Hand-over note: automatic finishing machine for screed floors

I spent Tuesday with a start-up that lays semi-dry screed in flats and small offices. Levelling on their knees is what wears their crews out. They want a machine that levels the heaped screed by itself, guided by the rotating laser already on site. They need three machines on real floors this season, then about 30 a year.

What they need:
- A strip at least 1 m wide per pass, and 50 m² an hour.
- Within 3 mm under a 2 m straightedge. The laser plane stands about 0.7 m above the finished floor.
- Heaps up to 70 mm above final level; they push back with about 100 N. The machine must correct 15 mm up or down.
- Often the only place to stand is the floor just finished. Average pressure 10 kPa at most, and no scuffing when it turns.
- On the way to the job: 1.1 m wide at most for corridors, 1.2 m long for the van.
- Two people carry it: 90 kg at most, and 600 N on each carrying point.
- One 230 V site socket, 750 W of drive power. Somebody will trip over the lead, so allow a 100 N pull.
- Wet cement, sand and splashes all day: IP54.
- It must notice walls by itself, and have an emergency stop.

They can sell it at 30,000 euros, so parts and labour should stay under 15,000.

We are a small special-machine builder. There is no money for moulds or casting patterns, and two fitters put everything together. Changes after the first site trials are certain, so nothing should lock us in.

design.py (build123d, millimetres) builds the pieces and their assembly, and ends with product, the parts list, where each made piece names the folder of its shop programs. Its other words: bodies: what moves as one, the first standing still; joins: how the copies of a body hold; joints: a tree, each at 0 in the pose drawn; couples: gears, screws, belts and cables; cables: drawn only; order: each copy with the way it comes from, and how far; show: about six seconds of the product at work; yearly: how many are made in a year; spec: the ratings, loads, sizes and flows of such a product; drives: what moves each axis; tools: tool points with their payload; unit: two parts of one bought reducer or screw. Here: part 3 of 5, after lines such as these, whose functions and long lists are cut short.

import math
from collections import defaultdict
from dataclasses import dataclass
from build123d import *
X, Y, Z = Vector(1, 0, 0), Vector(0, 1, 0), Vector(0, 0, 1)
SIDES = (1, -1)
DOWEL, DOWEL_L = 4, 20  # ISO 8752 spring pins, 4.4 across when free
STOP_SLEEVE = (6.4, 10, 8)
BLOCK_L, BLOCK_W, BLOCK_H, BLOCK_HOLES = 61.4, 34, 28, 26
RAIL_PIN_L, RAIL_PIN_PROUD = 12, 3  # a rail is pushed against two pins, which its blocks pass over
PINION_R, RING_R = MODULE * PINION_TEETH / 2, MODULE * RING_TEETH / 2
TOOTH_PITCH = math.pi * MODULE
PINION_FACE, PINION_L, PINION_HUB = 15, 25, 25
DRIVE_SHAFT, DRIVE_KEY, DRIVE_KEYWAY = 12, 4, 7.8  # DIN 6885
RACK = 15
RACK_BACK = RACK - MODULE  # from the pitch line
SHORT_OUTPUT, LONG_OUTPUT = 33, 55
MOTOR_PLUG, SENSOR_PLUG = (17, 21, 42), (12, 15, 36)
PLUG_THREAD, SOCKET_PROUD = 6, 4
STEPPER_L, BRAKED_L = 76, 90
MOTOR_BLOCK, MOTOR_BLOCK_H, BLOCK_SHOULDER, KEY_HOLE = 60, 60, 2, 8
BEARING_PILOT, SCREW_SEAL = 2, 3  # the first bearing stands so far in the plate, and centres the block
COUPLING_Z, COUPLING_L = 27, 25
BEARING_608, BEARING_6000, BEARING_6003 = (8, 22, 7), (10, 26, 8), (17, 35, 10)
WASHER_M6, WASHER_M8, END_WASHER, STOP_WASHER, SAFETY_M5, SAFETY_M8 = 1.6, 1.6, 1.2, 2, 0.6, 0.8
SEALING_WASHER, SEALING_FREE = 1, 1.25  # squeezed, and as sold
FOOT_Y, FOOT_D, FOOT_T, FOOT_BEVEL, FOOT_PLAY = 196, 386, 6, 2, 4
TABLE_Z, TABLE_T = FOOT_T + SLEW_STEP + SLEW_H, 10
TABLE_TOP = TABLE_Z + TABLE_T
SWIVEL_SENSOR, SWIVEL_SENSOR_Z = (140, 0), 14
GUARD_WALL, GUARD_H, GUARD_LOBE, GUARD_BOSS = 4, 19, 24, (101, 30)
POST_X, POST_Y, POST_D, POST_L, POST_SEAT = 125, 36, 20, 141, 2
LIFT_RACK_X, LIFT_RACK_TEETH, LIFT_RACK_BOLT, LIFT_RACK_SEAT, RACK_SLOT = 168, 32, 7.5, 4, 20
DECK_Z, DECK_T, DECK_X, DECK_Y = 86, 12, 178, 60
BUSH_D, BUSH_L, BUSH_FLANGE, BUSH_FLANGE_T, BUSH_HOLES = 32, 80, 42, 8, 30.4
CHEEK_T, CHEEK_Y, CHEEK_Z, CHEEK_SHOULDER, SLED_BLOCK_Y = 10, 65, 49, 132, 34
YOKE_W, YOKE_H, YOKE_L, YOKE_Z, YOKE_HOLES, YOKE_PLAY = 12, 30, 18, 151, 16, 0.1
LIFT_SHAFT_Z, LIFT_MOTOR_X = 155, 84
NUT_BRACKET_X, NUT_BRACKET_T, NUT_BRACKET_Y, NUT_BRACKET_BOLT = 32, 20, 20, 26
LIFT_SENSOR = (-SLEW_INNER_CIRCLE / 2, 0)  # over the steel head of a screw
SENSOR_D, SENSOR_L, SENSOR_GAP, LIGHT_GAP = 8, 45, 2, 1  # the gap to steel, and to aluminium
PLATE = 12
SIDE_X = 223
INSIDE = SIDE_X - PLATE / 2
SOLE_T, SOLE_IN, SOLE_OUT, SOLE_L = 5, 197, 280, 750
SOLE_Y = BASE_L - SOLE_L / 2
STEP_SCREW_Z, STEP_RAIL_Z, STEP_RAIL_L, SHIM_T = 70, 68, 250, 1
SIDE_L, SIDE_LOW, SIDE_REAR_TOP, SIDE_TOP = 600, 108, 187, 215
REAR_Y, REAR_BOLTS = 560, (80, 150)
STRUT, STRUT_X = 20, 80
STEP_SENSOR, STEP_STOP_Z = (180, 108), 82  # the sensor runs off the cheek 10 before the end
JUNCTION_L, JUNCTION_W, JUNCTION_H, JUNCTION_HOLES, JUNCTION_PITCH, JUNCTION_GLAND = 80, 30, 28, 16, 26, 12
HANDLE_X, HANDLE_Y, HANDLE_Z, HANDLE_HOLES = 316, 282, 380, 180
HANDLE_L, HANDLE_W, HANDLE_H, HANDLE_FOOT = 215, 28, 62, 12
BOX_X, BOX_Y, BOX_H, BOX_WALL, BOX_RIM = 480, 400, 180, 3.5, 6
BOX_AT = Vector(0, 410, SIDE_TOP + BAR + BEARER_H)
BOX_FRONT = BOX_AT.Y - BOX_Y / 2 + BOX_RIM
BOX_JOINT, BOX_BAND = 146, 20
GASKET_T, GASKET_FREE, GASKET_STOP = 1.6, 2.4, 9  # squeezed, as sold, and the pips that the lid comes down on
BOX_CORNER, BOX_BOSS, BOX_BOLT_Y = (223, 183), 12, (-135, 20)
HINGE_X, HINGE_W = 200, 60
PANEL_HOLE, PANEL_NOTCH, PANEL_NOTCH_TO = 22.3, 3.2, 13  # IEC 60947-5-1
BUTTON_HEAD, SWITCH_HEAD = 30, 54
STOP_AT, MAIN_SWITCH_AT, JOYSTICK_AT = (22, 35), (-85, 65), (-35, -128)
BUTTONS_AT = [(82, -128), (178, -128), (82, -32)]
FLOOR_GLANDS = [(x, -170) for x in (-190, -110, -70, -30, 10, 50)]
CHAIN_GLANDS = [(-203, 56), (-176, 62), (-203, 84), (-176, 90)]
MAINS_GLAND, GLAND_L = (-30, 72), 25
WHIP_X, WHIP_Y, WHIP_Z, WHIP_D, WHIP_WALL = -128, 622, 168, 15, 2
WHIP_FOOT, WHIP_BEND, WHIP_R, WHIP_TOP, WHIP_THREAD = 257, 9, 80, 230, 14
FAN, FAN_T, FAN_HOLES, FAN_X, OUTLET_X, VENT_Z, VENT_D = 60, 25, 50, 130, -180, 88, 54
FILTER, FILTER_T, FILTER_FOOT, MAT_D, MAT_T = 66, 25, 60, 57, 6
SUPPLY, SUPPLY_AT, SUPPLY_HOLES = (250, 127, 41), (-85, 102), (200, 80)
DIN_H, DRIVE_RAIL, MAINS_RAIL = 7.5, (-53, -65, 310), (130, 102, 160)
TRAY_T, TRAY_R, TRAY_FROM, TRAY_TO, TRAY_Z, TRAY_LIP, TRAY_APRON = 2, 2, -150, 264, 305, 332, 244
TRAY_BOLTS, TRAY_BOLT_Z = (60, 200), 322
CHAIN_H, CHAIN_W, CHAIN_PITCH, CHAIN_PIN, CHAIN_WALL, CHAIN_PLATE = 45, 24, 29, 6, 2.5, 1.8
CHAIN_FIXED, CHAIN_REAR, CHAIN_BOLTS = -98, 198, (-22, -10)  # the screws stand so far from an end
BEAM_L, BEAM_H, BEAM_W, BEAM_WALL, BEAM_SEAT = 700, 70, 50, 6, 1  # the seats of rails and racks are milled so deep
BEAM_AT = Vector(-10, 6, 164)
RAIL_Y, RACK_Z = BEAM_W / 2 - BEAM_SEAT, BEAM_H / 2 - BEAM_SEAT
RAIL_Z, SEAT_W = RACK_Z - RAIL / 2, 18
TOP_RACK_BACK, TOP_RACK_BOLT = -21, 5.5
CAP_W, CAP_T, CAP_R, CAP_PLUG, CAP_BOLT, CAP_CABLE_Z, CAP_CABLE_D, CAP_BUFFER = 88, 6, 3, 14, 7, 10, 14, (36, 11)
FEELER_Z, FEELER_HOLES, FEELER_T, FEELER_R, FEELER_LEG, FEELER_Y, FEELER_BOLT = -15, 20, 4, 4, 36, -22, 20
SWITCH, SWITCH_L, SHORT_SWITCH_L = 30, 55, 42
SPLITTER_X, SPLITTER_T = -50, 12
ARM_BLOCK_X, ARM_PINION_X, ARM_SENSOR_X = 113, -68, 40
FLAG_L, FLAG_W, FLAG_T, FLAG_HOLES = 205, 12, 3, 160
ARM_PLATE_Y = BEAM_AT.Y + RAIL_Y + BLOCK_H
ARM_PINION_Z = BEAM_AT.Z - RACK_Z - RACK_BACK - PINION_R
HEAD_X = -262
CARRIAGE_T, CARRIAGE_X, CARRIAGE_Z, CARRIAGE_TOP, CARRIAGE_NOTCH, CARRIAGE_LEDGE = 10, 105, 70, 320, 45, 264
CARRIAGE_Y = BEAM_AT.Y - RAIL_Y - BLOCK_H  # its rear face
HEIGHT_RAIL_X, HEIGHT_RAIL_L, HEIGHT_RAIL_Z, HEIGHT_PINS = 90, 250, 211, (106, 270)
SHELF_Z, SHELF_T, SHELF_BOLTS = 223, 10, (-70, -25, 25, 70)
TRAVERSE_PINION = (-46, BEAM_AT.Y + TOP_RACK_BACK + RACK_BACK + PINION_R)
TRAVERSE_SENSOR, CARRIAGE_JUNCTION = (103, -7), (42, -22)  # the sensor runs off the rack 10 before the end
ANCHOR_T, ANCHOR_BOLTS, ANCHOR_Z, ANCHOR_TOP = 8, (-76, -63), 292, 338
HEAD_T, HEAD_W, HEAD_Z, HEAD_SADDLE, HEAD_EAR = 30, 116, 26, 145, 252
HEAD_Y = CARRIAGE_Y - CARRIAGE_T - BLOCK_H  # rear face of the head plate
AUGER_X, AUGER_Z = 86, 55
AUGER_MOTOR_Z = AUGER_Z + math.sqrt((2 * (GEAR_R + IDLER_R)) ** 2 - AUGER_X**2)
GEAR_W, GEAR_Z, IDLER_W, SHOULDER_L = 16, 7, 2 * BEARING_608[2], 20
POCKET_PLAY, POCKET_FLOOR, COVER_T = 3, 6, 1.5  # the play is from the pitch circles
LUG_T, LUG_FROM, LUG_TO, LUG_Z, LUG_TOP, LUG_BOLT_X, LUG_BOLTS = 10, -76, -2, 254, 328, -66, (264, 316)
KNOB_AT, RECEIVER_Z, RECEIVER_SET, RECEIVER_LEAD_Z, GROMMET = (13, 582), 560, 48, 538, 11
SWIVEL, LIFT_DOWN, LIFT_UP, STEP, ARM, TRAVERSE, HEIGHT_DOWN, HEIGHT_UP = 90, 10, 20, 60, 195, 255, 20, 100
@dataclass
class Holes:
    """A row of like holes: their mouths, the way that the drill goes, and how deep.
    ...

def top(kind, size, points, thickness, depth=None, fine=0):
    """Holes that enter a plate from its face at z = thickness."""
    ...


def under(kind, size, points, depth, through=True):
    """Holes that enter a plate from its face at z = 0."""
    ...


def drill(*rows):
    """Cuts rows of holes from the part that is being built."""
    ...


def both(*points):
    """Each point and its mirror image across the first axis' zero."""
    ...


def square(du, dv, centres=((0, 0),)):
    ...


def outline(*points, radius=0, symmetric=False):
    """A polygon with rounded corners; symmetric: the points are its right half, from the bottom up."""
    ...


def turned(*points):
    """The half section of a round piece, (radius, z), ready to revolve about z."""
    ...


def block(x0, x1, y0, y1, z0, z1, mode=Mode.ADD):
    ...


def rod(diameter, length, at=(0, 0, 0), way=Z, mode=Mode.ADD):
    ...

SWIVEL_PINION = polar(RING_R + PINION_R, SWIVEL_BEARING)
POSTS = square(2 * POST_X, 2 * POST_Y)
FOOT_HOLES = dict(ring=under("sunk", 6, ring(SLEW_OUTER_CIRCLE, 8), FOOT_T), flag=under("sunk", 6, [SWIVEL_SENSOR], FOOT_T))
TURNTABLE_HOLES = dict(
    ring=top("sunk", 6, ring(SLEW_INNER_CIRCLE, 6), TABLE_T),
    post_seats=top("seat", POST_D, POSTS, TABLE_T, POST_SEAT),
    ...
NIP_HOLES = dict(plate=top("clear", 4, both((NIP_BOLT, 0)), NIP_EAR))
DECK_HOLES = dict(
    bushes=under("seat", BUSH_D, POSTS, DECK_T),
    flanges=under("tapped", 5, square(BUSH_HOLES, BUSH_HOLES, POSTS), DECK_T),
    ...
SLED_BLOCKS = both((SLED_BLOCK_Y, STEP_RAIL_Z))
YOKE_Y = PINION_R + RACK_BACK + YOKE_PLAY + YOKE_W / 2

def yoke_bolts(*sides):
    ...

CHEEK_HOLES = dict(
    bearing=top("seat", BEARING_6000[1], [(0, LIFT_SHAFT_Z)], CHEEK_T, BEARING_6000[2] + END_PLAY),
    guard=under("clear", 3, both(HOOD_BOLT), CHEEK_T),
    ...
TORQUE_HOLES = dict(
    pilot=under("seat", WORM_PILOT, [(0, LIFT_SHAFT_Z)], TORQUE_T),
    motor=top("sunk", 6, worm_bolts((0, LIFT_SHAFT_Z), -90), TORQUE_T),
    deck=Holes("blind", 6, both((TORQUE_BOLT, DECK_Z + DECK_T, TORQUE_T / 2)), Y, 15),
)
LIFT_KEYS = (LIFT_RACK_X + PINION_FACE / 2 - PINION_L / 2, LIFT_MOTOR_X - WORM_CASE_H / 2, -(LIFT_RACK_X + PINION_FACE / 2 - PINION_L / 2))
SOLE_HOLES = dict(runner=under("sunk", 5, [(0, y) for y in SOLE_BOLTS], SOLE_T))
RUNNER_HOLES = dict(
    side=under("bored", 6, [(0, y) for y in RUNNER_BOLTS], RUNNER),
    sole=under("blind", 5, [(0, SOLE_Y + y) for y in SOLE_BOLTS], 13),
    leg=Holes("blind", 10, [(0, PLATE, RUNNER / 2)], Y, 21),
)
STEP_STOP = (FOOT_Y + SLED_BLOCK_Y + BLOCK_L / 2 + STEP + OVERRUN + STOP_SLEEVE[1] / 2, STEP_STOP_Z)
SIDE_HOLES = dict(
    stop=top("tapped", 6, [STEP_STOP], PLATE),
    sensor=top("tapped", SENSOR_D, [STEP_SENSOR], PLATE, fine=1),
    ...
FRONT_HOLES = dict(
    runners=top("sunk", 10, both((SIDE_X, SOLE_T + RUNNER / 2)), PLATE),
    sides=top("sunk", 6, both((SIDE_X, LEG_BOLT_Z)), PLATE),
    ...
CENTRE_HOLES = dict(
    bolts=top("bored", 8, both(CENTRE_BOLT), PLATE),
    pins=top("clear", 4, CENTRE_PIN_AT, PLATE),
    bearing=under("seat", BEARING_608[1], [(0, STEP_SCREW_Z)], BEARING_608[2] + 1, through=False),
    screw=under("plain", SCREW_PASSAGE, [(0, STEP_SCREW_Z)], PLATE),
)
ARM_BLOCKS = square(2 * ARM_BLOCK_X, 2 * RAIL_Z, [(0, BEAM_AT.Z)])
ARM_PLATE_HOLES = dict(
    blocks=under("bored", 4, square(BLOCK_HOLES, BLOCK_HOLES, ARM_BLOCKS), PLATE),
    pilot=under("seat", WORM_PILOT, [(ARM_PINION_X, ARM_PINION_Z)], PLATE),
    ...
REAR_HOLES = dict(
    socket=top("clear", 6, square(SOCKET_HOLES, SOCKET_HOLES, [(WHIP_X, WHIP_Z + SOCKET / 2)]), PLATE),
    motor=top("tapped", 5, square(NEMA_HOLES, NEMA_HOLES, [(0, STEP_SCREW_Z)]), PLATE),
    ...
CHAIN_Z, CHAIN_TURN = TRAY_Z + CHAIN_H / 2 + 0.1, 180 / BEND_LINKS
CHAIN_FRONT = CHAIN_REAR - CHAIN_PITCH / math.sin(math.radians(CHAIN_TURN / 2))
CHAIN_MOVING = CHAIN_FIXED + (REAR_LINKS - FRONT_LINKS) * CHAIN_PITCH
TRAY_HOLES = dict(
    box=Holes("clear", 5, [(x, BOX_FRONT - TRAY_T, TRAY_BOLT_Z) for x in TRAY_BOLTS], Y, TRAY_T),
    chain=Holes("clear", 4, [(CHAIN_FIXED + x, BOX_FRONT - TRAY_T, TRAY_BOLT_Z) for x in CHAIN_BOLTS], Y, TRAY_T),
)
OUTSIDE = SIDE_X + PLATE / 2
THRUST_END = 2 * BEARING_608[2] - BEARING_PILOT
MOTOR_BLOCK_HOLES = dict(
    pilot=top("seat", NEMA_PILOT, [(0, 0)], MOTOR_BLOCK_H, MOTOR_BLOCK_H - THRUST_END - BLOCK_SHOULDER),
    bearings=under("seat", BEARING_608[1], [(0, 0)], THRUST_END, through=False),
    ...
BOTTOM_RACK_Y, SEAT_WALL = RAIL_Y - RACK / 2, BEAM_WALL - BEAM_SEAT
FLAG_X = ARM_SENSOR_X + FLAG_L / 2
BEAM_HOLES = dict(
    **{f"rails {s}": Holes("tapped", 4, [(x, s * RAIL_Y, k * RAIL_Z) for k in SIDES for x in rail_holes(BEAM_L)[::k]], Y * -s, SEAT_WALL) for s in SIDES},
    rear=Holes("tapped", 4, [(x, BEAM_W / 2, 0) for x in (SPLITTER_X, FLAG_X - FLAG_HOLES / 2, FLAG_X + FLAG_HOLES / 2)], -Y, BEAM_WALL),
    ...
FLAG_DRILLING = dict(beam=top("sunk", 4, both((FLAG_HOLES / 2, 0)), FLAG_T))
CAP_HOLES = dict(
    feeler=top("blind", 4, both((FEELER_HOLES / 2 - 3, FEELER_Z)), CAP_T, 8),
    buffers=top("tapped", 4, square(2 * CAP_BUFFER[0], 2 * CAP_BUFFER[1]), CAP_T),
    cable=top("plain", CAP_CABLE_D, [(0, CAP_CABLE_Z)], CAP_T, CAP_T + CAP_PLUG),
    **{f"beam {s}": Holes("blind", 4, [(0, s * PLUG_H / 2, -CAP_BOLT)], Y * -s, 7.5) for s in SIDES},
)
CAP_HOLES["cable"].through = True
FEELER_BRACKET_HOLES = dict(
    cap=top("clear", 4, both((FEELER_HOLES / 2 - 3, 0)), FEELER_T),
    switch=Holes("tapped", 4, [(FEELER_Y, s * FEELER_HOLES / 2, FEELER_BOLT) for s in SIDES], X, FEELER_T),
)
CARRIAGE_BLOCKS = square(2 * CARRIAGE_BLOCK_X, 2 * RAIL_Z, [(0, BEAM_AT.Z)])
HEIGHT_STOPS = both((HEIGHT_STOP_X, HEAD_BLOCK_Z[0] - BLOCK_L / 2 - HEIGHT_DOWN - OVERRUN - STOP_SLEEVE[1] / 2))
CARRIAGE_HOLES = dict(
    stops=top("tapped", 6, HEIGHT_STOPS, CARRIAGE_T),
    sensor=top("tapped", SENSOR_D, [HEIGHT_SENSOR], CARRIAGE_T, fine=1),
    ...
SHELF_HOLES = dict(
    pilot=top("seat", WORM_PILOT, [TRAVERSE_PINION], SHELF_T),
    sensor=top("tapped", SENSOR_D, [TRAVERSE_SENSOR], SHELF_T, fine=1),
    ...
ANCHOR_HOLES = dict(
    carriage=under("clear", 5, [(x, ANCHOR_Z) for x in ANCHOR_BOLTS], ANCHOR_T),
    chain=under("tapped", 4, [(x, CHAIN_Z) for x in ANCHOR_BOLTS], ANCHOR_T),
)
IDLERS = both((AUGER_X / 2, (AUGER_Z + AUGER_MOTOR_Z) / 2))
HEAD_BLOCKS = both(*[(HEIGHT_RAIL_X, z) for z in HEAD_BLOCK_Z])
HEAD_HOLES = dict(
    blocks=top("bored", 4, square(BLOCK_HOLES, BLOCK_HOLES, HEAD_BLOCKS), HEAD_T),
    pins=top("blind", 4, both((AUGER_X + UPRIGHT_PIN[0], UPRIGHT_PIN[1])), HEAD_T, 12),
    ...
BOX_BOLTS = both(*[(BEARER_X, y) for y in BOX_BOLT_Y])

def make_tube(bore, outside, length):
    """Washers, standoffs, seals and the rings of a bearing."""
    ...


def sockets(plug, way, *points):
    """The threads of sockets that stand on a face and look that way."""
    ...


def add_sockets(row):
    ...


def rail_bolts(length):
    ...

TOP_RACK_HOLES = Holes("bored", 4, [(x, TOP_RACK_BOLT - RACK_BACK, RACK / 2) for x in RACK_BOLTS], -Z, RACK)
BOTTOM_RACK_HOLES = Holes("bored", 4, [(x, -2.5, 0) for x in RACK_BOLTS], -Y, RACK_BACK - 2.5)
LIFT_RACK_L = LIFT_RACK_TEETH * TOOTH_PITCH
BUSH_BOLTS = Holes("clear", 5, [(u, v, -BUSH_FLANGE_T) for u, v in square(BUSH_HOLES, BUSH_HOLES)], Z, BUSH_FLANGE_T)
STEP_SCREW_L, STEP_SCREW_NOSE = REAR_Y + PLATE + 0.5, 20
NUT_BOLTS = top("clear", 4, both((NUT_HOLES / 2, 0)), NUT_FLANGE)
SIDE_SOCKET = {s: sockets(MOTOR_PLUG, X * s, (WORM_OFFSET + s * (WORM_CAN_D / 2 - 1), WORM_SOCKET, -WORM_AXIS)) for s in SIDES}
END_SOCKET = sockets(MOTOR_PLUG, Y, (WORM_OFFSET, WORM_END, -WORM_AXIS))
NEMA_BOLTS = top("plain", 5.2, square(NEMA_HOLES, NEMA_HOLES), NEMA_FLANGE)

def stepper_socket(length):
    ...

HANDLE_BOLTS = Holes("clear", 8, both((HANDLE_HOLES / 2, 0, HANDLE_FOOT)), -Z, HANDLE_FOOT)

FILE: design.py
def make_handle():
    """A bridge handle along x, on two tapering legs."""
    half = HANDLE_L / 2
    with BuildPart() as part:
        with BuildSketch(Plane.XZ) as sketch:
            Polygon((-half, 0), (half, 0), (half - 10, HANDLE_H), (10 - half, HANDLE_H), align=None)
            Polygon((36 - half, 0), (half - 36, 0), (half - 40, HANDLE_H - 14), (40 - half, HANDLE_H - 14), align=None, mode=Mode.SUBTRACT)
            fillet([v for v in sketch.vertices() if v.Y > 1], 8)
        extrude(amount=HANDLE_W / 2, both=True)
        extrude(Plane.YZ * outline((HANDLE_W / 2, 0), (HANDLE_W / 2, 20), (HANDLE_W / 2 - 2, HANDLE_H - 2), (HANDLE_W / 2 - 4, HANDLE_H), symmetric=True), half, X, both=True, mode=Mode.INTERSECT)
        drill(HANDLE_BOLTS, top("plain", 14, both((HANDLE_HOLES / 2, 0)), HANDLE_H, HANDLE_H - HANDLE_FOOT))
    return part.part


BOX_IN = (BOX_X - 2 * BOX_RIM - 2 * BOX_WALL, BOX_Y - 2 * BOX_RIM - 2 * BOX_WALL)
BOX_WALL_Y = BOX_Y / 2 - BOX_RIM
BOX_CORNERS = square(2 * BOX_CORNER[0], 2 * BOX_CORNER[1])
LID_Z, LID_SEAT = BOX_JOINT + GASKET_T, 12
BOX_TAPS = top("tapped", 5, BOX_CORNERS, LID_Z, 15)
GLAND_HOLES = [
    Holes("plain", 16.2, [(x, y, 0) for x, y in FLOOR_GLANDS], Z, BOX_WALL),
    Holes("plain", 16.2, [(x, -BOX_WALL_Y, z) for x, z in CHAIN_GLANDS], Y, BOX_WALL),
    Holes("plain", 16.2, [(MAINS_GLAND[0], BOX_WALL_Y, MAINS_GLAND[1])], -Y, BOX_WALL),
]
VENTS = Holes("plain", VENT_D, [(x, BOX_WALL_Y, VENT_Z) for x in (FAN_X, OUTLET_X)], -Y, BOX_WALL)


def vent_bolts(x):
    return Holes("clear", 4, [(u, BOX_WALL_Y - BOX_WALL, z) for u, z in square(FAN_HOLES, FAN_HOLES, [(x, VENT_Z)])], Y, BOX_WALL)


def slab(width, depth, radius, low, high, mode=Mode.ADD):
    with BuildSketch(Plane.XY.offset(low), mode=Mode.PRIVATE) as sketch:
        RectangleRounded(width, depth, radius)
    extrude(sketch.sketch, high - low, Z, mode=mode)


def make_box():
    """The enclosure's lower part, with its ribbed rim, hinge lugs, bosses and cut openings."""
    with BuildPart() as part:
        slab(BOX_X - 2 * BOX_RIM, BOX_Y - 2 * BOX_RIM, 10, 0, BOX_JOINT)
        slab(BOX_X - 5, BOX_Y - 5, 11, BOX_JOINT - BOX_BAND, BOX_JOINT)
        for z in (BOX_JOINT - BOX_BAND, BOX_JOINT - 8):
            slab(BOX_X, BOX_Y, 12, z, z + 8)
        for s in SIDES:
            block(s * (HINGE_X - HINGE_W / 2), s * (HINGE_X + HINGE_W / 2 - 4), -BOX_Y / 2 - 6, -BOX_WALL_Y, BOX_JOINT - 28, BOX_JOINT - 4)
        slab(*BOX_IN, 7, BOX_WALL, BOX_JOINT, Mode.SUBTRACT)
        for x, y in BOX_CORNERS:
            rod(19, BOX_JOINT - 1, (x, y, 1))
            rod(GASKET_STOP, GASKET_T, (x, y, BOX_JOINT))
        for x, y in BOX_BOLTS:
            rod(18, BOX_BOSS - SEALING_WASHER, (x, y, 0))
        tray = [Holes("clear", row.size, [(x, -BOX_WALL_Y, z - BOX_AT.Z) for x, _, z in row.at], Y, BOX_WALL) for row in TRAY_HOLES.values()]
        drill(BOX_TAPS, *GLAND_HOLES, *tray, VENTS, vent_bolts(FAN_X), vent_bolts(OUTLET_X), top("clear", 6, BOX_BOLTS, BOX_BOSS))
    return part.part


def make_gasket():
    with BuildPart() as part:
        slab(BOX_X - 4, BOX_Y - 4, 11, 0, GASKET_FREE)
        slab(*BOX_IN, 7, 0, GASKET_FREE, Mode.SUBTRACT)
        for x, y in BOX_CORNERS:
            rod(19, GASKET_FREE, (x, y, 0))
        drill(top("plain", GASKET_STOP + 0.4, BOX_CORNERS, GASKET_FREE))
    return part.part


LID_BOLTS = Holes("clear", 5, [(x, y, LID_Z + LID_SEAT) for x, y in BOX_CORNERS], -Z, LID_SEAT)
CONTROLS = [STOP_AT, MAIN_SWITCH_AT, JOYSTICK_AT, *BUTTONS_AT]


def make_lid():
    with BuildPart() as part:
        slab(BOX_X - 4, BOX_Y - 4, 12, LID_Z, BOX_H)
        fillet(part.faces().sort_by(Axis.Z)[-1].edges(), 4)
        slab(BOX_X, BOX_Y, 12, LID_Z, LID_Z + 7)
        for s in SIDES:
            block(s * (HINGE_X - HINGE_W / 2), s * (HINGE_X + HINGE_W / 2 - 4), -BOX_Y / 2 - 6, -BOX_WALL_Y, LID_Z + 2, BOX_H - 10)
        slab(*BOX_IN, 7, LID_Z, BOX_H - BOX_WALL, Mode.SUBTRACT)
        for x, y in BOX_CORNERS:
            rod(19, BOX_H - LID_Z - 2, (x, y, LID_Z))
        drill(LID_BOLTS, top("plain", 12, BOX_CORNERS, BOX_H, BOX_H - LID_Z - LID_SEAT), top("plain", PANEL_HOLE, CONTROLS, BOX_H, BOX_WALL))
        for x, y in CONTROLS:
            block(x - PANEL_NOTCH / 2, x + PANEL_NOTCH / 2, y, y + PANEL_NOTCH_TO, BOX_H - BOX_WALL, BOX_H, Mode.SUBTRACT)
    return part.part


BARREL, BARREL_L = 22, 45  # 22 mm panel devices


def make_control(*head):
    """A panel device: its head, (radius, z) from its seal up, on a threaded barrel with the contacts and a lug that keeps it from turning."""
    with BuildPart() as part:
        revolve(turned((0, -BARREL_L), (BARREL / 2 - 1, -BARREL_L), (BARREL / 2 - 1, -16), (BARREL / 2, -16), (BARREL / 2, 0), *head), Axis.Z)
        block(0.1 - PANEL_NOTCH / 2, PANEL_NOTCH / 2 - 0.1, 0, PANEL_NOTCH_TO - 0.2, -4, 0)
    return part.part


def make_panel_seal():
    with BuildPart() as part:
        add(make_tube(BARREL, BUTTON_HEAD, SEALING_FREE))
        block(-PANEL_NOTCH / 2, PANEL_NOTCH / 2, 0, PANEL_NOTCH_TO, 0, SEALING_FREE, Mode.SUBTRACT)
    return part.part


def make_stop_button():
    return make_control((16, 0), (16, 10), (19, 14), (20, 22), (20, 46), (17, 50), (0, 51))


def make_push_button():
    return make_control((BUTTON_HEAD / 2, 0), (BUTTON_HEAD / 2, 5), (12, 8), (10, 8), (9, 12), (0, 13))


def make_joystick():
    return make_control((BUTTON_HEAD / 2, 0), (BUTTON_HEAD / 2, 4), (7, 10), (3, 12), (4.5, 32), (3, 35), (0, 35))


def make_main_switch():
    with BuildPart() as part:
        add(make_control((SWITCH_HEAD / 2, 0), (SWITCH_HEAD / 2, 6), (22, 9), (0, 9)))
        extrude(Plane.XZ.rotated((0, 0, 20)) * outline((24, 8), (21, 30), radius=3, symmetric=True), 7, both=True)
    return part.part


FAN_BOLTS = top("clear", 4, square(FAN_HOLES, FAN_HOLES), FAN_T)
FILTER_TAPS = under("tapped", 4, square(FAN_HOLES, FAN_HOLES), 9)


def make_fan():
    """A 60 mm fan"""
    with BuildPart() as part:
        slab(FAN, FAN, 4, 0, FAN_T)
        rod(MAT_D, FAN_T, mode=Mode.SUBTRACT)
        rod(26, FAN_T - 2, (0, 0, 2))
        with Locations((0, 0, FAN_T - 1.5)):
            with PolarLocations(0, 2, angular_range=180):
                Box(FAN - 1, 3, 3)
        drill(FAN_BOLTS)
    return part.part


def make_filter_hood():
    """Holds a filter mat over an opening in the box, and is open only downward, toward -y"""
    with BuildPart() as part:
        slab(FILTER_FOOT, FILTER_FOOT, 2, 0, GASKET_T)
        slab(FILTER, FILTER, 5, GASKET_T, FILTER_T)
        fillet(part.faces().sort_by(Axis.Z)[-1].edges(), 2)
        rod(MAT_D, MAT_T, mode=Mode.SUBTRACT)
        rod(VENT_D - 2, FILTER_T - 3, mode=Mode.SUBTRACT)
        block(-20, 20, -FILTER, 0, MAT_T + 1, FILTER_T - 3, Mode.SUBTRACT)
        drill(FILTER_TAPS)
    return part.part


def make_hood_gasket():
    with BuildPart() as part:
        slab(FILTER, FILTER, 5, 0, GASKET_FREE)
        slab(FILTER_FOOT, FILTER_FOOT, 2, 0, GASKET_FREE, Mode.SUBTRACT)
    return part.part


def make_filter_mat():
    with BuildPart() as part:
        rod(MAT_D, MAT_T)
    return part.part


def make_inlet():
    with BuildPart() as part:
        revolve(turned((WHIP_D / 2, -WHIP_THREAD), (10, -WHIP_THREAD), (13, -4), (13, 34), (14, 34), (14, 46), (11, 46), (11, 30), (0, 30), (0, 0), (WHIP_D / 2, 0)), Axis.Z)
    return part.part


CHAIN_INSIDE = CHAIN_H / 2 - 2 * CHAIN_PLATE - 0.4  # half the clear height
TOW_PIN, TOW_PLAY = 3, 0.4


def make_chain_link(pin=0):
    """From its eyes at the origin to its pins, a pitch along x; shut on +y, the outside of the bend, with a cross bar inside."""
    middle, rim = CHAIN_PITCH / 2, (CHAIN_W - CHAIN_WALL) / 2
    with BuildPart() as part:
        for z, relief in ((CHAIN_INSIDE, 0), (CHAIN_H / 2 - CHAIN_PLATE, CHAIN_PITCH)):
            with BuildSketch(Plane.XY.offset(z)):
                SlotCenterPoint((middle, 0), (0, 0), CHAIN_W)
                with Locations((relief, 0)):
                    Circle(CHAIN_W / 2 + 0.5, mode=Mode.SUBTRACT)
                Circle(CHAIN_PIN / 2 + 0.4, mode=Mode.SUBTRACT)
            extrude(amount=CHAIN_PLATE)
        rod(CHAIN_PIN, CHAIN_H / 2 - CHAIN_INSIDE + pin, (CHAIN_PITCH, 0, CHAIN_INSIDE))
        block(middle - 1.5, middle + 1.5, -CHAIN_W / 2, CHAIN_W / 2, CHAIN_INSIDE, CHAIN_H / 2)
        mirror(about=Plane.XY)
        with Locations((middle, rim, 0)):
            Box(CHAIN_PITCH - 0.6, CHAIN_WALL, 2 * CHAIN_INSIDE - 0.6)
        with Locations((middle, rim, 0), (middle, -rim, 0)):
            Box(10, CHAIN_WALL, 2 * CHAIN_INSIDE + 2)
    return part.part


def make_tow_link():
    """The last link, whose pins stand proud."""
    return make_chain_link(TOW_PIN)


CHAIN_FOOT = BOX_FRONT - TRAY_T - CHAIN_REAR
FIXED_LINK_BOLTS = Holes("clear", 4, [(x, CHAIN_FOOT - 4.5, TRAY_BOLT_Z - CHAIN_Z) for x in CHAIN_BOLTS], Y, 4.5)


def make_fixed_link():
    with BuildPart() as part:
        add(make_chain_link())
        block(CHAIN_BOLTS[0] - 6, 10, CHAIN_FOOT - 4.5, CHAIN_FOOT, 4 - CHAIN_INSIDE, 4)
        drill(FIXED_LINK_BOLTS)
    return part.part


FORK_BACK = CARRIAGE_Y + ANCHOR_T - CHAIN_FRONT
FORK_BOLTS = Holes("clear", 4, [(HEAD_X + x - CHAIN_MOVING, FORK_BACK + CHAIN_WALL, 0) for x in ANCHOR_BOLTS], -Y, CHAIN_WALL)


def make_tow_fork():
    """The floating moving end: it pulls and pushes the pins, at the origin; its slots let the last link enter the bend at full reach."""
    left, inside, slot = FORK_BOLTS.at[0][0] - 6, CHAIN_H / 2 + TOW_PLAY, CHAIN_PIN + 2 * TOW_PLAY
    with BuildPart() as part:
        with BuildSketch(Plane.XY.offset(inside)):
            add(outline((left, FORK_BACK), (9, FORK_BACK), (9, 16), (-9, 16), (left, FORK_BACK + 6)))
            SlotCenterPoint((0, 3), (0, 8), slot, mode=Mode.SUBTRACT)
        extrude(amount=TOW_PIN)
        mirror(about=Plane.XY)
        block(left, FORK_BOLTS.at[1][0] + 6, FORK_BACK, FORK_BACK + CHAIN_WALL, -inside, inside)
        drill(FORK_BOLTS)
    return part.part


# ---------------------------------------------------------------- bought: sensors and electrics

SWITCH_BOLTS = top("clear", 4, [(0, s * FEELER_HOLES / 2) for s in SIDES], SWITCH)
SWITCH_TAIL = 12


def make_limit_switch(length, *lever):
    """A 30 mm switch along x from its two screws; lever: its diameter, then the points that it runs through."""
    nose = length - SWITCH_TAIL
    with BuildPart() as part:
        block(-SWITCH_TAIL, nose, -SWITCH / 2, SWITCH / 2, 0, SWITCH)
        fillet(part.edges().filter_by(Axis.X), 1.5)
        block(nose, nose + 12, -12, 12, 3, SWITCH - 3)
        block(10, nose - 6, -10, 10, SWITCH - 0.8, SWITCH, Mode.SUBTRACT)
        rod(12, 6, (nose + 12, 0, SWITCH / 2), X)
        points = [Vector(nose + x, y, SWITCH / 2) for x, y in lever[1:]]
        for a, b in zip(points, points[1:]):
            rod(lever[0], (b - a).length, a, b - a)
            with Locations(b):
                Sphere(lever[0] / 2 + 0.6)
        drill(SWITCH_BOLTS)
    return part.part


def make_proximity_switch():
    with BuildPart() as part:
        rod(SENSOR_D, SENSOR_L)
    return part.part


JUNCTION_BOLTS = top("clear", 4, both((JUNCTION_HOLES / 2, 0)), JUNCTION_H)
JUNCTION_SOCKETS = sockets(SENSOR_PLUG, Y, *[(k * JUNCTION_PITCH, JUNCTION_W / 2, JUNCTION_H / 2 + 2) for k in (-1, 0, 1)])
JUNCTION_TRUNK = Vector(-JUNCTION_L / 2, -2, JUNCTION_H / 2)
HEAD_GLANDS = [Vector(x, 0, SWITCH) for x in (15, 35)]


def add_gland(at, way):
    """An M12 cable gland on a junction box."""
    with BuildSketch(Plane(at, z_dir=way), mode=Mode.PRIVATE) as sketch:
        RegularPolygon(7.5, 6)
    extrude(sketch.sketch, 4, way)
    rod(12, JUNCTION_GLAND, at, way)


def make_junction_box():
    """Three sensors plug into its side, and one lead leaves its end"""
    with BuildPart() as part:
        slab(JUNCTION_L, JUNCTION_W, 3, 0, JUNCTION_H)
        chamfer(part.faces().sort_by(Axis.Z)[-1].edges(), 1)
        add_sockets(JUNCTION_SOCKETS)
        add_gland(JUNCTION_TRUNK, -X)
        drill(JUNCTION_BOLTS)
    return part.part


def make_head_junction():
    """Joins the receiver's lead to the one that loops to the carriage."""
    nose = SWITCH_L - SWITCH_TAIL
    with BuildPart() as part:
        block(-SWITCH_TAIL, nose, -SWITCH / 2, SWITCH / 2, 0, SWITCH)
        fillet(part.edges().filter_by(Axis.X), 1.5)
        block(nose, nose + 12, -12, 12, 3, SWITCH - 3)
        rod(12, 6, (nose + 12, 0, SWITCH / 2), X)
        for at in HEAD_GLANDS:
            add_gland(at, Z)
        drill(SWITCH_BOLTS)
    return part.part


SPLITTER_BOLT = top("clear", 4, [(0, 0)], SPLITTER_T)


def make_splitter():
    with BuildPart() as part:
        slab(44, 22, 6, 0, SPLITTER_T)
        drill(SPLITTER_BOLT)
    return part.part


WALL_SENSOR_H = 18
WALL_SENSOR_BOLTS = top("clear", 3, both((12, 0)), WALL_SENSOR_H)


def make_wall_sensor():
    with BuildPart() as part:
        slab(38, 22, 2, 0, WALL_SENSOR_H)
        rod(12, 2, (19, 0, WALL_SENSOR_H / 2), X)
        drill(WALL_SENSOR_BOLTS)
    return part.part


RECEIVER = (44, 34, 160)
RECEIVER_TAP = Holes("tapped", 6, [(KNOB_AT[0], -RECEIVER[1] / 2, KNOB_AT[1] - RECEIVER_Z)], Y, 13)


def make_receiver():
    """The laser receiver, with a cell window in each side above the holder"""
    w, d, h = RECEIVER
    with BuildPart() as part:
        slab(w, d, 5, 0, h)
        fillet(part.faces().sort_by(Axis.Z)[-1].edges(), 3)
        for s in SIDES:
            block(-12, 12, s * d / 2, s * (d / 2 - 1.5), h - 72, h - 10, Mode.SUBTRACT)
            block(s * w / 2, s * (w / 2 - 1.5), -8, 8, h - 72, h - 10, Mode.SUBTRACT)
        drill(RECEIVER_TAP)
    return part.part


def make_thumb_screw():
    with BuildPart() as part:
        revolve(turned((0, -12), (3, -12), (3, 0), (6, 0), (6, 7), (11, 8), (11, 13), (10, 14), (0, 14)), Axis.Z)
    return part.part


def make_plug(diameter, length, lead):
    """A plug and its socket, screwed together in a lead."""
    r = diameter / 2
    with BuildPart() as part:
        revolve(turned((lead / 2, 0), (r - 3, 0), (r - 1, 5), (r - 1, 0.4 * length), (r, 0.4 * length), (r, 0.6 * length), (r - 1, 0.6 * length), (r - 1, length - 5), (r - 3, length), (lead / 2, length)), Axis.Z)
    return part.part


SUPPLY_TAPS = under("tapped", 4, square(*SUPPLY_HOLES), 5)


def make_supply():
    """A switch-mode supply with its fan grille and terminal step"""
    w, d, h = SUPPLY
    with BuildPart() as part:
        block(-w / 2, w / 2, -d / 2, d / 2, 0, h)
        block(w / 2 - 18, w / 2, 6 - d / 2, d / 2 - 6, h - 18, h, Mode.SUBTRACT)
        with Locations((-40, 0, h)):
            with GridLocations(12, 1, 9, 1):
                Box(5, 90, 4, mode=Mode.SUBTRACT)
        drill(SUPPLY_TAPS)
    return part.part


def din_holes(length):
    return top("clear", 4, both((length / 2 - 8, 0)), 1)


def make_din_rail(length):
    """EN 60715 top-hat rail, 35 x 7.5"""
    with BuildPart() as part:
        extrude(Plane.YZ * outline((13.5, 0), (13.5, DIN_H - 1), (17.5, DIN_H - 1), (17.5, DIN_H), (12.5, DIN_H), (12.5, 1), symmetric=True), length / 2, X, both=True)
        drill(din_holes(length))
    return part.part


MODULE_STEP = 16


def make_module(width, depth, height):
    """A device that clips on the DIN rail, with a row of terminals on the step at each side"""
    with BuildPart() as part:
        half = depth / 2
        extrude(Plane.YZ * outline((0, DIN_H), (17.5, DIN_H), (17.5, DIN_H - 1), (15.5, DIN_H - 1), (15.5, DIN_H - 4), (half, DIN_H - 4), (half, height - 18), (half - MODULE_STEP, height - 18),
                                   (half - MODULE_STEP, height), symmetric=True), width / 2, X, both=True)
        with Locations((0, 0, height - 18)):
            with GridLocations(6, depth - 8, int(width // 6) - 1, 2):
                Cylinder(1.8, 4, mode=Mode.SUBTRACT)
    return part.part


# ---------------------------------------------------------------- places, bodies and order of assembly
# Screws and set screws that go into metal and have no lock washer take a medium thread locker.
# Ball blocks are tightened while they stand on their rails; the head plate is then drawn off again to be built up.
# A ball nut's bracket, and a screw's floating bearing, are tightened with the nut run up close, so that they lie in line.

places, bodies, dowelled = defaultdict(list), defaultdict(list), []


def stand(at, z=Z, x=X):
    return Location(Plane(Vector(at), x_dir=x, z_dir=z))


def facing_front(y, x=0):
    """For a plate that is drawn in x and z, with its rear face at y."""
    return stand((x, y, 0), -Y)


def facing_side(x, y=0, side=1):
    """For a plate that is drawn in y and z, with its underside at x."""
    return stand((x, y, 0), X * side, Y * side)


def point(place, *at):
    return (place * Pos(*at)).position


def direction(place, way):
    return point(place, way) - place.position


def fit(piece, body, where, way=Z, travel=60, **how):
    """A step of the assembly: copies of a piece join a body, coming from that way."""
    where = where if isinstance(where, list) else [where]
    names = [f"{piece}-{len(places[piece]) + k + 1}" for k in range(len(where))]
    places[piece] += where
    bodies[body] += names
    return {"put": names, **(how or {"from": tuple(round(c, 4) + 0 for c in way), "travel": travel})}


def fasten(screw, body, place, row):
    """The screws of one row of holes, in one or several like pieces."""
    hosts = place if isinstance(place, list) else [place]
    where = [host * Location(Plane(Vector(p) + row.way * row.head_depth, z_dir=-row.way)) for host in hosts for p in row.at]
    return fit(screw, body, where, direction(hosts[0], -row.way), float(screw.rpartition("x")[2]) + row.head_depth + 2)


def dowel(body, host, place, row, proud=0):
    """Dowels driven into a row of holes until they stand so far out."""
    dowelled.extend([host] * len(row.at))
    return fit("Dowel", body, [place * Location(Plane(Vector(p) - row.way * proud, z_dir=row.way)) for p in row.at], direction(place, -row.way), DOWEL_L + 2)


def plug_in(piece, body, place, row):
    """A plug in each socket of a row."""
    return fit(piece, body, [place * Location(Plane(Vector(p), z_dir=-row.way)) for p in row.at], direction(place, -row.way), PLUG_THREAD + 2)


def sealed_nuts(size, points, way):
    """Nuts inside the box, on washers that keep the wash water out."""
    return [fit(f"{name} M{size}", "frame", [stand(Vector(p) + way * rise, way) for p in points], way, 15) for name, rise in (("Sealing washer", 0), ("Nut", SEALING_WASHER))]


def hard_stops(body, places_of_sleeves):
    """Steel sleeves that a ball block meets just past its range."""
    way = direction(places_of_sleeves[0], Z)
    return [fit("Stop sleeve", body, places_of_sleeves, way, 12), fit("Cap screw M6x16", body, [place * Pos(0, 0, STOP_SLEEVE[2]) for place in places_of_sleeves], way, 18)]


def earth_screw(place):
    way = direction(place, Z)
    return [fit(name, "frame", place * Pos(0, 0, z), way, 12) for name, z in (("Earth lug", 0), ("Earth lock washer", 0.8), ("Earth screw", 1.3))]


def unit(*steps):
    """The parts of one bought unit go in together."""
    return {**steps[0], "put": [name for step in steps for name in step["put"]]}


def group(name, way, travel, *steps):
    return [{"group": name, "steps": list(steps)}, {"put": ["@" + name], "from": tuple(way), "travel": travel}]


def bearing(name, outer, inner, place, way, travel=30):
    return unit(fit(f"{name} outer ring", outer, place, way, travel), fit(f"{name} inner ring", inner, place))

def meshing(rack, centre, axis):
    """The way that a pinion's first tooth points when it meshes with the rack."""
    along, toward = direction(rack, X), direction(rack, -Y)
    past = ((Vector(centre) - rack.position).dot(along) + TOOTH_PITCH / 2) % TOOTH_PITCH - TOOTH_PITCH / 2
    return toward.rotate(Axis((0, 0, 0), axis), -math.degrees(past / PINION_R) * axis.cross(toward).dot(along))


def worm_drive(motor, fixed, turning, flange, length, key, host, holes):
    """A worm gearmotor on its plate."""
    out = direction(flange, Z)
    return [unit(fit(f"{motor} case", fixed, flange, -out, length + 10), fit(f"{motor} output", turning, stand(flange.position, out, key))), fasten("Sunk screw M6x20", fixed, host, holes)]


def pinion(body, end, out, key, travel=30, **screw_way):
    """A pinion whose teeth are flush with the shaft's end, and its set screw."""
    place = stand(end, -out, key)
    return [fit("Pinion", body, place, out, travel), fit("Set screw M4x6", body, place * stand((-DRIVE_SHAFT / 2 - 6, 0, (PINION_FACE + PINION_L) / 2), -X, Z), -key, 8, **screw_way)]


def proximity(body, face, back, nut):
    """An inductive switch, locked by a nut at that distance from its face."""
    place = Location(Plane(Vector(face), z_dir=back))
    return [fit("Proximity switch", body, place, back, SENSOR_L), fit("Thin nut M8", body, place * Pos(0, 0, nut), back, SENSOR_L)]


def screw_drive(fixed, turning, motor, place, length, clock=0):
    """Seal, bearings, block, lock nut, coupling and motor on the drive end of a ball screw."""
    up, flange = direction(place, Z), place * Pos(0, 0, MOTOR_BLOCK_H) * Rot(0, 0, clock)
    return [
        fit("Screw seal", fixed, place * Pos(0, 0, -BEARING_PILOT - 1 - SCREW_SEAL), up, 50),
        *[bearing("Thrust bearing", fixed, turning, place * Pos(0, 0, k * BEARING_608[2] - BEARING_PILOT), up, 45) for k in range(2)],
        fit("Motor block", fixed, place, up, 70),
        fit("Washer M8", turning, place * Pos(0, 0, THRUST_END), up, 50),
        fit("Lock nut M8x1", turning, place * Pos(0, 0, THRUST_END + WASHER_M8), up, 50),
        fit("Coupling", turning, place * Pos(0, 0, COUPLING_Z), up, 40),
        unit(fit(f"{motor} case", fixed, flange, up, 25), fit(f"{motor} rotor", turning, flange)),
        fasten("Cap screw M5x75", fixed, flange, NEMA_BOLTS),
        plug_in("Blanking plug", fixed, place, MOTOR_BLOCK_HOLES["keys"]),
        plug_in("Motor plug", fixed, flange, stepper_socket(length)),
    ]


def auger_gear(body, spindle):
    """A gear on its keyed shaft, and the screw that holds it there."""
    end = spindle * stand((0, 0, -GEAR_Z - GEAR_W), -Z)
    return [fit("Auger gear", body, spindle * Pos(0, 0, -GEAR_Z - GEAR_W), Y, 30), fit("End washer", body, end, Y, 10), fit("Safety washer M5", body, end * Pos(0, 0, END_WASHER), Y, 10),
            fit("Button screw M5x12", body, end * Pos(0, 0, END_WASHER + SAFETY_M5), Y, 20)]


def key_in(piece, body, shaft, diameter, size, middle):
    out = direction(shaft, X)
    return fit(piece, body, shaft * stand((diameter / 2 - size / 2 - 0.5, 0, middle), X, Z), out, 8)


# The turntable, on its foot
table = Pos(0, FOOT_Y, TABLE_Z)
slew = Pos(0, FOOT_Y, FOOT_T)
swivel_flange = table * stand((*SWIVEL_PINION, TABLE_T), -Z, -X)
swivel_key = -Vector(*SWIVEL_PINION).normalized()
lift_racks = [stand((s * LIFT_RACK_X, FOOT_Y - PINION_R, TABLE_TOP - LIFT_RACK_SEAT + LIFT_RACK_L / 2), -X, Z) for s in SIDES]
order = group(
    "turntable", Z, 50,
    fit("Turntable", "turntable", table),
    *worm_drive("Gearmotor", "turntable", "swivel pinion", swivel_flange, SHORT_OUTPUT, swivel_key, table, TURNTABLE_HOLES["motor"]),
    *pinion("swivel pinion", point(swivel_flange, 0, 0, SHORT_OUTPUT), -Z, swivel_key),
    fit("Post", "turntable", [table * Pos(x, y, TABLE_T - POST_SEAT) for x, y in POSTS], Z, 20),
    fasten("Sunk screw M8x25", "turntable", table, TURNTABLE_HOLES["posts"]),
    fit("Lift rack", "turntable", lift_racks, Z, 20),
    fasten("Sunk screw M6x20", "turntable", table, TURNTABLE_HOLES["racks"]),
    unit(fit("Slewing ring outer", "foot", slew, -Z, 40), fit("Slewing ring inner", "turntable", slew)),
    fasten("Sunk screw M6x20", "turntable", table, TURNTABLE_HOLES["ring"]),
    fit("Ring guard", "turntable", table * Pos(0, 0, -GUARD_H), -Z, 30),
    fasten("Tapping screw 3.5x19", "turntable", table, TURNTABLE_HOLES["guard"]),
    fit("Ring wiper", "turntable", table * Pos(0, 0, -GUARD_H), -Z, 10),
    *group("foot", -Z, 20, fit("Foot", "foot", foot := Pos(0, FOOT_Y, 0)), fasten("Sunk screw M6x12", "foot", foot, FOOT_HOLES["flag"]),
           fit("Nut M6", "foot", foot * Pos(*SWIVEL_SENSOR, FOOT_T), Z, 10)),  # the flag of the swivel's home switch
    fasten("Sunk screw M6x16", "foot", foot, FOOT_HOLES["ring"]),
    *proximity("turntable", point(foot, *SWIVEL_SENSOR, SWIVEL_SENSOR_Z), Z, TABLE_TOP - SWIVEL_SENSOR_Z),
)

# The sled, over the posts
deck = Pos(0, FOOT_Y, DECK_Z)
torque_plate = facing_side(LIFT_MOTOR_X, FOOT_Y)
lift_key = meshing(lift_racks[0], (0, FOOT_Y, LIFT_SHAFT_Z), X)
lift_flange = stand((LIFT_MOTOR_X, FOOT_Y, LIFT_SHAFT_Z), X, -Z)
lift_shaft = stand((0, FOOT_Y, LIFT_SHAFT_Z), X, lift_key)
bushings = [deck * Pos(x, y) for x, y in POSTS]
nut_bracket = stand((0, FOOT_Y + NUT_BRACKET_Y, STEP_SCREW_Z), -Y)
order += group(
    "sled", Z, 130,
    fit("Sled deck", "sled", deck),
    *group("lift motor", Z, 40, fit("Torque plate", "sled", torque_plate),
           unit(fit("Lift gearmotor case", "sled", lift_flange, -X, 20), fit("Lift gearmotor output", "lift shaft", stand(lift_flange.position, X, lift_key))),
           fasten("Sunk screw M6x20", "sled", torque_plate, TORQUE_HOLES["motor"])),
    fasten("Cap screw M6x25", "sled", deck, DECK_HOLES["torque_plate"]),
    fit("Ball bushing", "sled", bushings, -Z, BUSH_L),
    fasten("Cap screw M5x20", "sled", bushings, BUSH_BOLTS),
    fit("Nut bracket", "sled", nut_bracket, -Z, 20),
    fasten("Cap screw M5x25", "sled", deck, DECK_HOLES["bracket"]),
    fit("Proximity switch", "sled", lift_sensor := foot * Pos(*LIFT_SENSOR, TABLE_TOP + LIFT_DOWN + SENSOR_GAP), Z, SENSOR_L),
    fit("Thin nut M8", "sled", deck * Pos(*LIFT_SENSOR, -4), -Z, 40),
    *group("lift shaft", X, 2 * DECK_X, fit("Lift shaft", "lift shaft", lift_shaft), key_in("Key 4x20", "lift shaft", lift_shaft, DRIVE_SHAFT, DRIVE_KEY, LIFT_KEYS[1])),
    *[key_in("Key 4x20", "lift shaft", lift_shaft, DRIVE_SHAFT, DRIVE_KEY, z) for z in LIFT_KEYS[::2]],
    *[fit("Lift guard", "sled", facing_side(s * DECK_X, FOOT_Y, -s), X * s, 45) for s in SIDES],
)
for s in SIDES:
    cheek = facing_side(s * (DECK_X + CHEEK_T), FOOT_Y, -s)
    order += pinion("lift shaft", (s * (LIFT_RACK_X + PINION_FACE / 2), FOOT_Y, LIFT_SHAFT_Z), X * s, lift_key, 45)
    order += group(
        f"cheek {s}", X * s, 30,
        fit("Sled cheek", "sled", cheek),
        bearing("Lift bearing", "sled", "lift shaft", cheek * Pos(0, LIFT_SHAFT_Z, CHEEK_T - BEARING_6000[2]), X * -s),
        fit("Ball block", "sled", [cheek * Pos(y, z, -BLOCK_H) for y, z in SLED_BLOCKS], X * s, 20),
        fasten("Cap screw M4x10", "sled", cheek, CHEEK_HOLES["blocks"]),
        fit("Rack yoke", "sled", cheek * Pos(s * YOKE_Y, YOKE_Z, CHEEK_T), X * -s, 20),
        fasten("Cap screw M5x20", "sled", cheek, yoke_bolts(s)),
    )
    order += [dowel("sled", "Sled deck-1", cheek, CHEEK_HOLES["dowels"]), fasten("Cap screw M5x20", "sled", cheek, CHEEK_HOLES["deck"]), fasten("Tapping screw 2.9x19", "sled", cheek, CHEEK_HOLES["guard"])]
post_ends = [table * Pos(x, y, TABLE_T - POST_SEAT + POST_L) for x, y in POSTS]  # the lift's upper stop, which also keeps the foot on when the machine is carried
order += [fit("Stop washer", "turntable", post_ends, Z, 10), fit("Button screw M8x16", "turntable", [end * Pos(0, 0, STOP_WASHER) for end in post_ends], Z, 20)]

# The frame's sides, run into the sled's blocks
side_plates = {s: facing_side(s * SIDE_X - PLATE / 2) for s in SIDES}


def from_side(row, s):
    """A row of through holes in a side plate, entered from its right (1) or left face."""
    return row if s > 0 else under(row.kind, row.size, [p[:2] for p in row.at], PLATE)


for s in SIDES:
    runner, sole, rail = Pos(s * SIDE_X, 0, SOLE_T), stand((s * SIDE_X, SOLE_Y, 0), Z, X * s), stand((s * (INSIDE - SHIM_T), FOOT_Y, STEP_RAIL_Z), X * -s, Y)
    order += group(
        f"side {s}", Y, 450,
        fit("Side plate", "frame", side_plates[s]),
        fit("Runner", "frame", runner, -Z, 20),
        fasten("Cap screw M6x45", "frame", runner, RUNNER_HOLES["side"]),
        fit("Sole", "frame", sole, -Z, 20),
        fasten("Sunk screw M5x16", "frame", sole, SOLE_HOLES["runner"]),
        fit("Rail shim", "frame", rail * Pos(0, 0, -SHIM_T), X * -s, 20),
        fit("Step rail", "frame", rail, X * -s, 20),
        fasten("Cap screw M4x20", "frame", rail, rail_bolts(STEP_RAIL_L)),
    )

order += [step for s in SIDES for step in hard_stops("frame", [stand((s * INSIDE, *STEP_STOP), X * -s, Y)])]
step_sensor = Vector(-DECK_X - CHEEK_T - LIGHT_GAP, *STEP_SENSOR)
order += proximity("frame", step_sensor, -X, OUTSIDE + step_sensor.X)


def cross_plate(dowels, screws):
    """The dowels are driven first, so that they locate the plate."""
    return [*[dowel("frame", f"Side plate-{k}", side_plates[s], from_side(SIDE_HOLES[dowels], s)) for k, s in enumerate(SIDES, 1)],
            *[fasten("Cap screw M6x25", "frame", side_plates[s], from_side(SIDE_HOLES[screws], s)) for s in SIDES]]


# Cross plates and the step screw
rear_plate, arm_plate = facing_front(REAR_Y + PLATE), facing_front(ARM_PLATE_Y + PLATE)
step_screw = stand((0, REAR_Y + PLATE, STEP_SCREW_Z), Y, X)
step_nut = nut_bracket * Pos(0, 0, NUT_BRACKET_T)
beam = Pos(BEAM_AT)
bottom_rack = beam * stand((0, BOTTOM_RACK_Y, -RACK_Z - RACK_BACK), Y, X)
top_rack = beam * Pos(0, TOP_RACK_BACK + RACK_BACK, RACK_Z + RACK / 2)
arm_flange = stand((ARM_PINION_X, ARM_PLATE_Y + PLATE, ARM_PINION_Z), -Y, X)
arm_key = meshing(bottom_rack, arm_flange.position, -Y)
arm_sensor = Vector(ARM_SENSOR_X, BEAM_AT.Y + BEAM_W / 2 + FLAG_T + SENSOR_GAP, BEAM_AT.Z)
order += [
    *group("rear plate", Y, 60, fit("Rear plate", "frame", rear_plate), fit("Mast socket", "frame", whip := Pos(WHIP_X, WHIP_Y, WHIP_Z), Y, 20),
           fasten("Cap screw M6x25", "frame", rear_plate, REAR_HOLES["socket"])),
    *cross_plate("rear_dowels", "rear_plate"),
    unit(fit("Step screw", "step screw", step_screw, -Y, 430), fit("Step nut", "sled", step_nut)),
    fasten("Cap screw M4x16", "sled", step_nut, NUT_BOLTS),
    *screw_drive("frame", "step screw", "Step motor", step_screw, STEPPER_L, 90),
    *group(
        "arm plate", Z, 160,
        fit("Arm plate", "frame", arm_plate),
        fit("Strut", "frame", [Pos(s * STRUT_X, 0, SIDE_TOP - STRUT) for s in SIDES], Y, 20),
        fasten("Sunk screw M6x25", "frame", arm_plate, ARM_PLATE_HOLES["struts"]),
        fit("Ball block", "frame", [stand((x, ARM_PLATE_Y - BLOCK_H, z), Y, X) for x, z in ARM_BLOCKS], -Y, 20),
        fasten("Cap screw M4x12", "frame", arm_plate, ARM_PLATE_HOLES["blocks"]),
        *worm_drive("Arm gearmotor", "frame", "arm pinion", arm_flange, LONG_OUTPUT, arm_key, arm_plate, ARM_PLATE_HOLES["motor"]),
        *proximity("frame", arm_sensor, Y, ARM_PLATE_Y + PLATE - arm_sensor.Y),
    ),
    *cross_plate("arm_dowels", "arm_plate"),
    plug_in("Motor plug", "frame", arm_flange, SIDE_SOCKET[1]),
    plug_in("Motor plug", "turntable", swivel_flange, SIDE_SOCKET[1]),
    plug_in("Motor plug", "sled", lift_flange, END_SOCKET),
]

# The beam, run into the arm plate's blocks
splitter = beam * stand((SPLITTER_X, BEAM_W / 2 - BEAM_WALL, 0), -Y)
beam_rails = {s: [beam * stand((0, s * RAIL_Y, k * RAIL_Z), Y * s, X) for k in SIDES] for s in SIDES}
front_plate, centre_plate = facing_front(PLATE), facing_front(0)
step_nose = centre_plate * Pos(0, STEP_SCREW_Z, STEP_SCREW_L - REAR_Y - PLATE)
order += [
    *group(
        "beam", X, BEAM_L,
        fit("Beam", "beam", beam),
        *[step for s in SIDES for step in (fit("Beam rail", "beam", beam_rails[s], Y * s, 20), fasten("Cap screw M4x16", "beam", beam_rails[s], rail_bolts(BEAM_L)))],
        fit("Top rack", "beam", top_rack, Z, 20),
        fasten("Cap screw M4x16", "beam", top_rack, TOP_RACK_HOLES),
        fit("Bottom rack", "beam", bottom_rack, -Z, 20),
        fasten("Cap screw M4x12", "beam", bottom_rack, BOTTOM_RACK_HOLES),
        fit("Splitter", "beam", splitter, -Y, 60),
        fasten("Cap screw M4x16", "beam", splitter, SPLITTER_BOLT),
        fit("Arm flag", "beam", flag := beam * stand((FLAG_X, BEAM_W / 2, 0), Y), Y, 20),
        fasten("Sunk screw M4x10", "beam", flag, FLAG_DRILLING["beam"]),
    ),
    *pinion("arm pinion", point(arm_flange, 0, 0, LONG_OUTPUT), -Y, arm_key, 70, path=[tuple(arm_key * -16), tuple(Y * -70)]),
    fit("Arm guard", "frame", guard := stand((ARM_PINION_X, ARM_PLATE_Y, ARM_PINION_Z), -Y, -X), -Y, 70),
    fasten("Button screw M4x10", "frame", guard, NIP_HOLES["plate"]),
    fit("Front plate", "frame", front_plate, -Y, 60),
    dowel("frame", "Front plate-1", front_plate, FRONT_HOLES["dowels"]),
    fasten("Sunk screw M10x30", "frame", front_plate, FRONT_HOLES["runners"]),
    fasten("Sunk screw M6x25", "frame", front_plate, FRONT_HOLES["sides"]),
    bearing("Nose bearing", "frame", "step screw", step_nose, -Y),
    fit("Centre plate", "frame", centre_plate, -Y, 40),
    fasten("Cap screw M8x16", "frame", centre_plate, CENTRE_HOLES["bolts"]),
    fasten("Cap screw M4x20", "frame", centre_plate, CENTRE_HOLES["pins"]),
    fit("Washer M8", "step screw", step_nose * Pos(0, 0, BEARING_608[2]), -Y, 20),
    fit("Lock nut M8", "step screw", step_nose * Pos(0, 0, BEARING_608[2] + WASHER_M8), -Y, 20),
]

# The carriage, run on to the beam
carriage = facing_front(CARRIAGE_Y, HEAD_X)
shelf = Pos(HEAD_X, 0, SHELF_Z)
traverse_flange = shelf * stand((*TRAVERSE_PINION, SHELF_T), -Z, -X)
traverse_key = meshing(top_rack, traverse_flange.position, -Z)
carriage_junction = shelf * Pos(*CARRIAGE_JUNCTION, SHELF_T)
traverse_sensor = point(shelf, *TRAVERSE_SENSOR, BEAM_AT.Z + RACK_Z + RACK + SENSOR_GAP - SHELF_Z)
height_rails = [carriage * stand((s * HEIGHT_RAIL_X, HEIGHT_RAIL_Z, CARRIAGE_T), Z, Y) for s in SIDES]
anchor = facing_front(CARRIAGE_Y + ANCHOR_T, HEAD_X)
order += [
    *group(
        "carriage", -X, 220,
        fit("Carriage plate", "carriage", carriage),
        fit("Ball block", "carriage", [stand((HEAD_X + x, CARRIAGE_Y + BLOCK_H, z), -Y) for x, z in CARRIAGE_BLOCKS], Y, 20),
        fasten("Cap screw M4x10", "carriage", carriage, CARRIAGE_HOLES["blocks"]),
        fit("Rail pin", "carriage", [carriage * Pos(Vector(p) + Z * (RAIL_PIN_PROUD - RAIL_PIN_L)) for p in CARRIAGE_HOLES["pins"].at], -Y, RAIL_PIN_L),
        fit("Height rail", "carriage", height_rails, -Y, 20),
        fasten("Cap screw M4x16", "carriage", height_rails, rail_bolts(HEIGHT_RAIL_L)),
        *hard_stops("carriage", [carriage * Pos(*p, CARRIAGE_T) for p in HEIGHT_STOPS]),
        fit("Chain anchor", "carriage", anchor, Y, 20),
        fasten("Cap screw M5x16", "carriage", anchor, ANCHOR_HOLES["carriage"]),
        fit("Tow fork", "carriage", fork := Pos(CHAIN_MOVING, CHAIN_FRONT, CHAIN_Z), Y, 20),
        fasten("Button screw M4x10", "carriage", fork, FORK_BOLTS),
    ),
    *group(
        "shelf", Y, 80,
        fit("Motor shelf", "carriage", shelf),
        *worm_drive("Traverse gearmotor", "carriage", "traverse pinion", traverse_flange, SHORT_OUTPUT, traverse_key, shelf, SHELF_HOLES["motor"]),
        *pinion("traverse pinion", point(traverse_flange, 0, 0, SHORT_OUTPUT), -Z, traverse_key),
        fit("Traverse guard", "carriage", guard := shelf * stand((*TRAVERSE_PINION, 0), -Z, -X), -Z, 30),
        fasten("Button screw M4x10", "carriage", guard, NIP_HOLES["plate"]),
        *proximity("carriage", traverse_sensor, Z, SHELF_Z + SHELF_T - traverse_sensor.Z),
        fit("Carriage junction", "carriage", carriage_junction, Z, 20),
        fasten("Cap screw M4x35", "carriage", carriage_junction, JUNCTION_BOLTS),
    ),
    fasten("Cap screw M5x16", "carriage", carriage, CARRIAGE_HOLES["shelf"]),
    plug_in("Motor plug", "carriage", traverse_flange, SIDE_SOCKET[-1]),
    plug_in("Sensor plug", "carriage", carriage_junction, JUNCTION_SOCKETS),
]
feelers = {}
for s in SIDES:
    cap = beam * stand((s * BEAM_L / 2, 0, 0), X * s, Y * s)
    bracket = beam * stand((s * (BEAM_L / 2 + CAP_T), 0, FEELER_Z), X * s, Y)
    feelers[s] = bracket * stand((FEELER_Y, 0, FEELER_BOLT), -X, Z)
    order += group(
        f"beam end {s}", X * s, 30,
        fit("Beam cap", "beam", cap),
        fit("Buffer", "beam", [cap * Pos(x, y) for x, y, _ in CAP_HOLES["buffers"].at], X * -s, 10),
        fit("Cap grommet", "beam", cap * Pos(0, CAP_CABLE_Z, CAP_T), X * s, 10),
        fit("Feeler bracket", "beam", bracket, X * s, 20),
        fasten("Button screw M4x10", "beam", bracket, FEELER_BRACKET_HOLES["cap"]),
        fit("Right feeler" if s > 0 else "Left feeler", "beam", feelers[s], -Y, 20),
        fasten("Cap screw M4x35", "beam", feelers[s], SWITCH_BOLTS),
    )
order += [fasten("Sunk screw M4x12", "beam", beam, BEAM_HOLES[f"caps {s}"]) for s in SIDES]

# The head, lowered on to the carriage's rails
head = facing_front(HEAD_Y, HEAD_X)
HEAD_FRONT = HEAD_Y - HEAD_T
uprights = {s: facing_front(HEAD_FRONT, HEAD_X + s * AUGER_X) for s in SIDES}
spindles = {s: uprights[s] * Pos(0, AUGER_Z) for s in SIDES}
UPRIGHT, AUGER_BODY, IDLER_BODY = {1: "Right upright", -1: "Left upright"}, {1: "right auger", -1: "left auger"}, {1: "right idler", -1: "left idler"}
idlers = {s: head * Pos(*at, HEAD_T) for s, at in zip(SIDES, IDLERS)}
auger_motor = head * Pos(0, AUGER_MOTOR_Z, HEAD_T)
lug, cover = facing_front(HEAD_FRONT + LUG_T, HEAD_X), facing_front(HEAD_Y + COVER_T, HEAD_X)
steps = [
    fit("Head plate", "head", head),
    fit("Ball block", "head", [head * stand((x, z, -BLOCK_H), Z, Y) for x, z in HEAD_BLOCKS], Y, 20),
    fasten("Cap screw M4x30", "head", head, HEAD_HOLES["blocks"]),
]
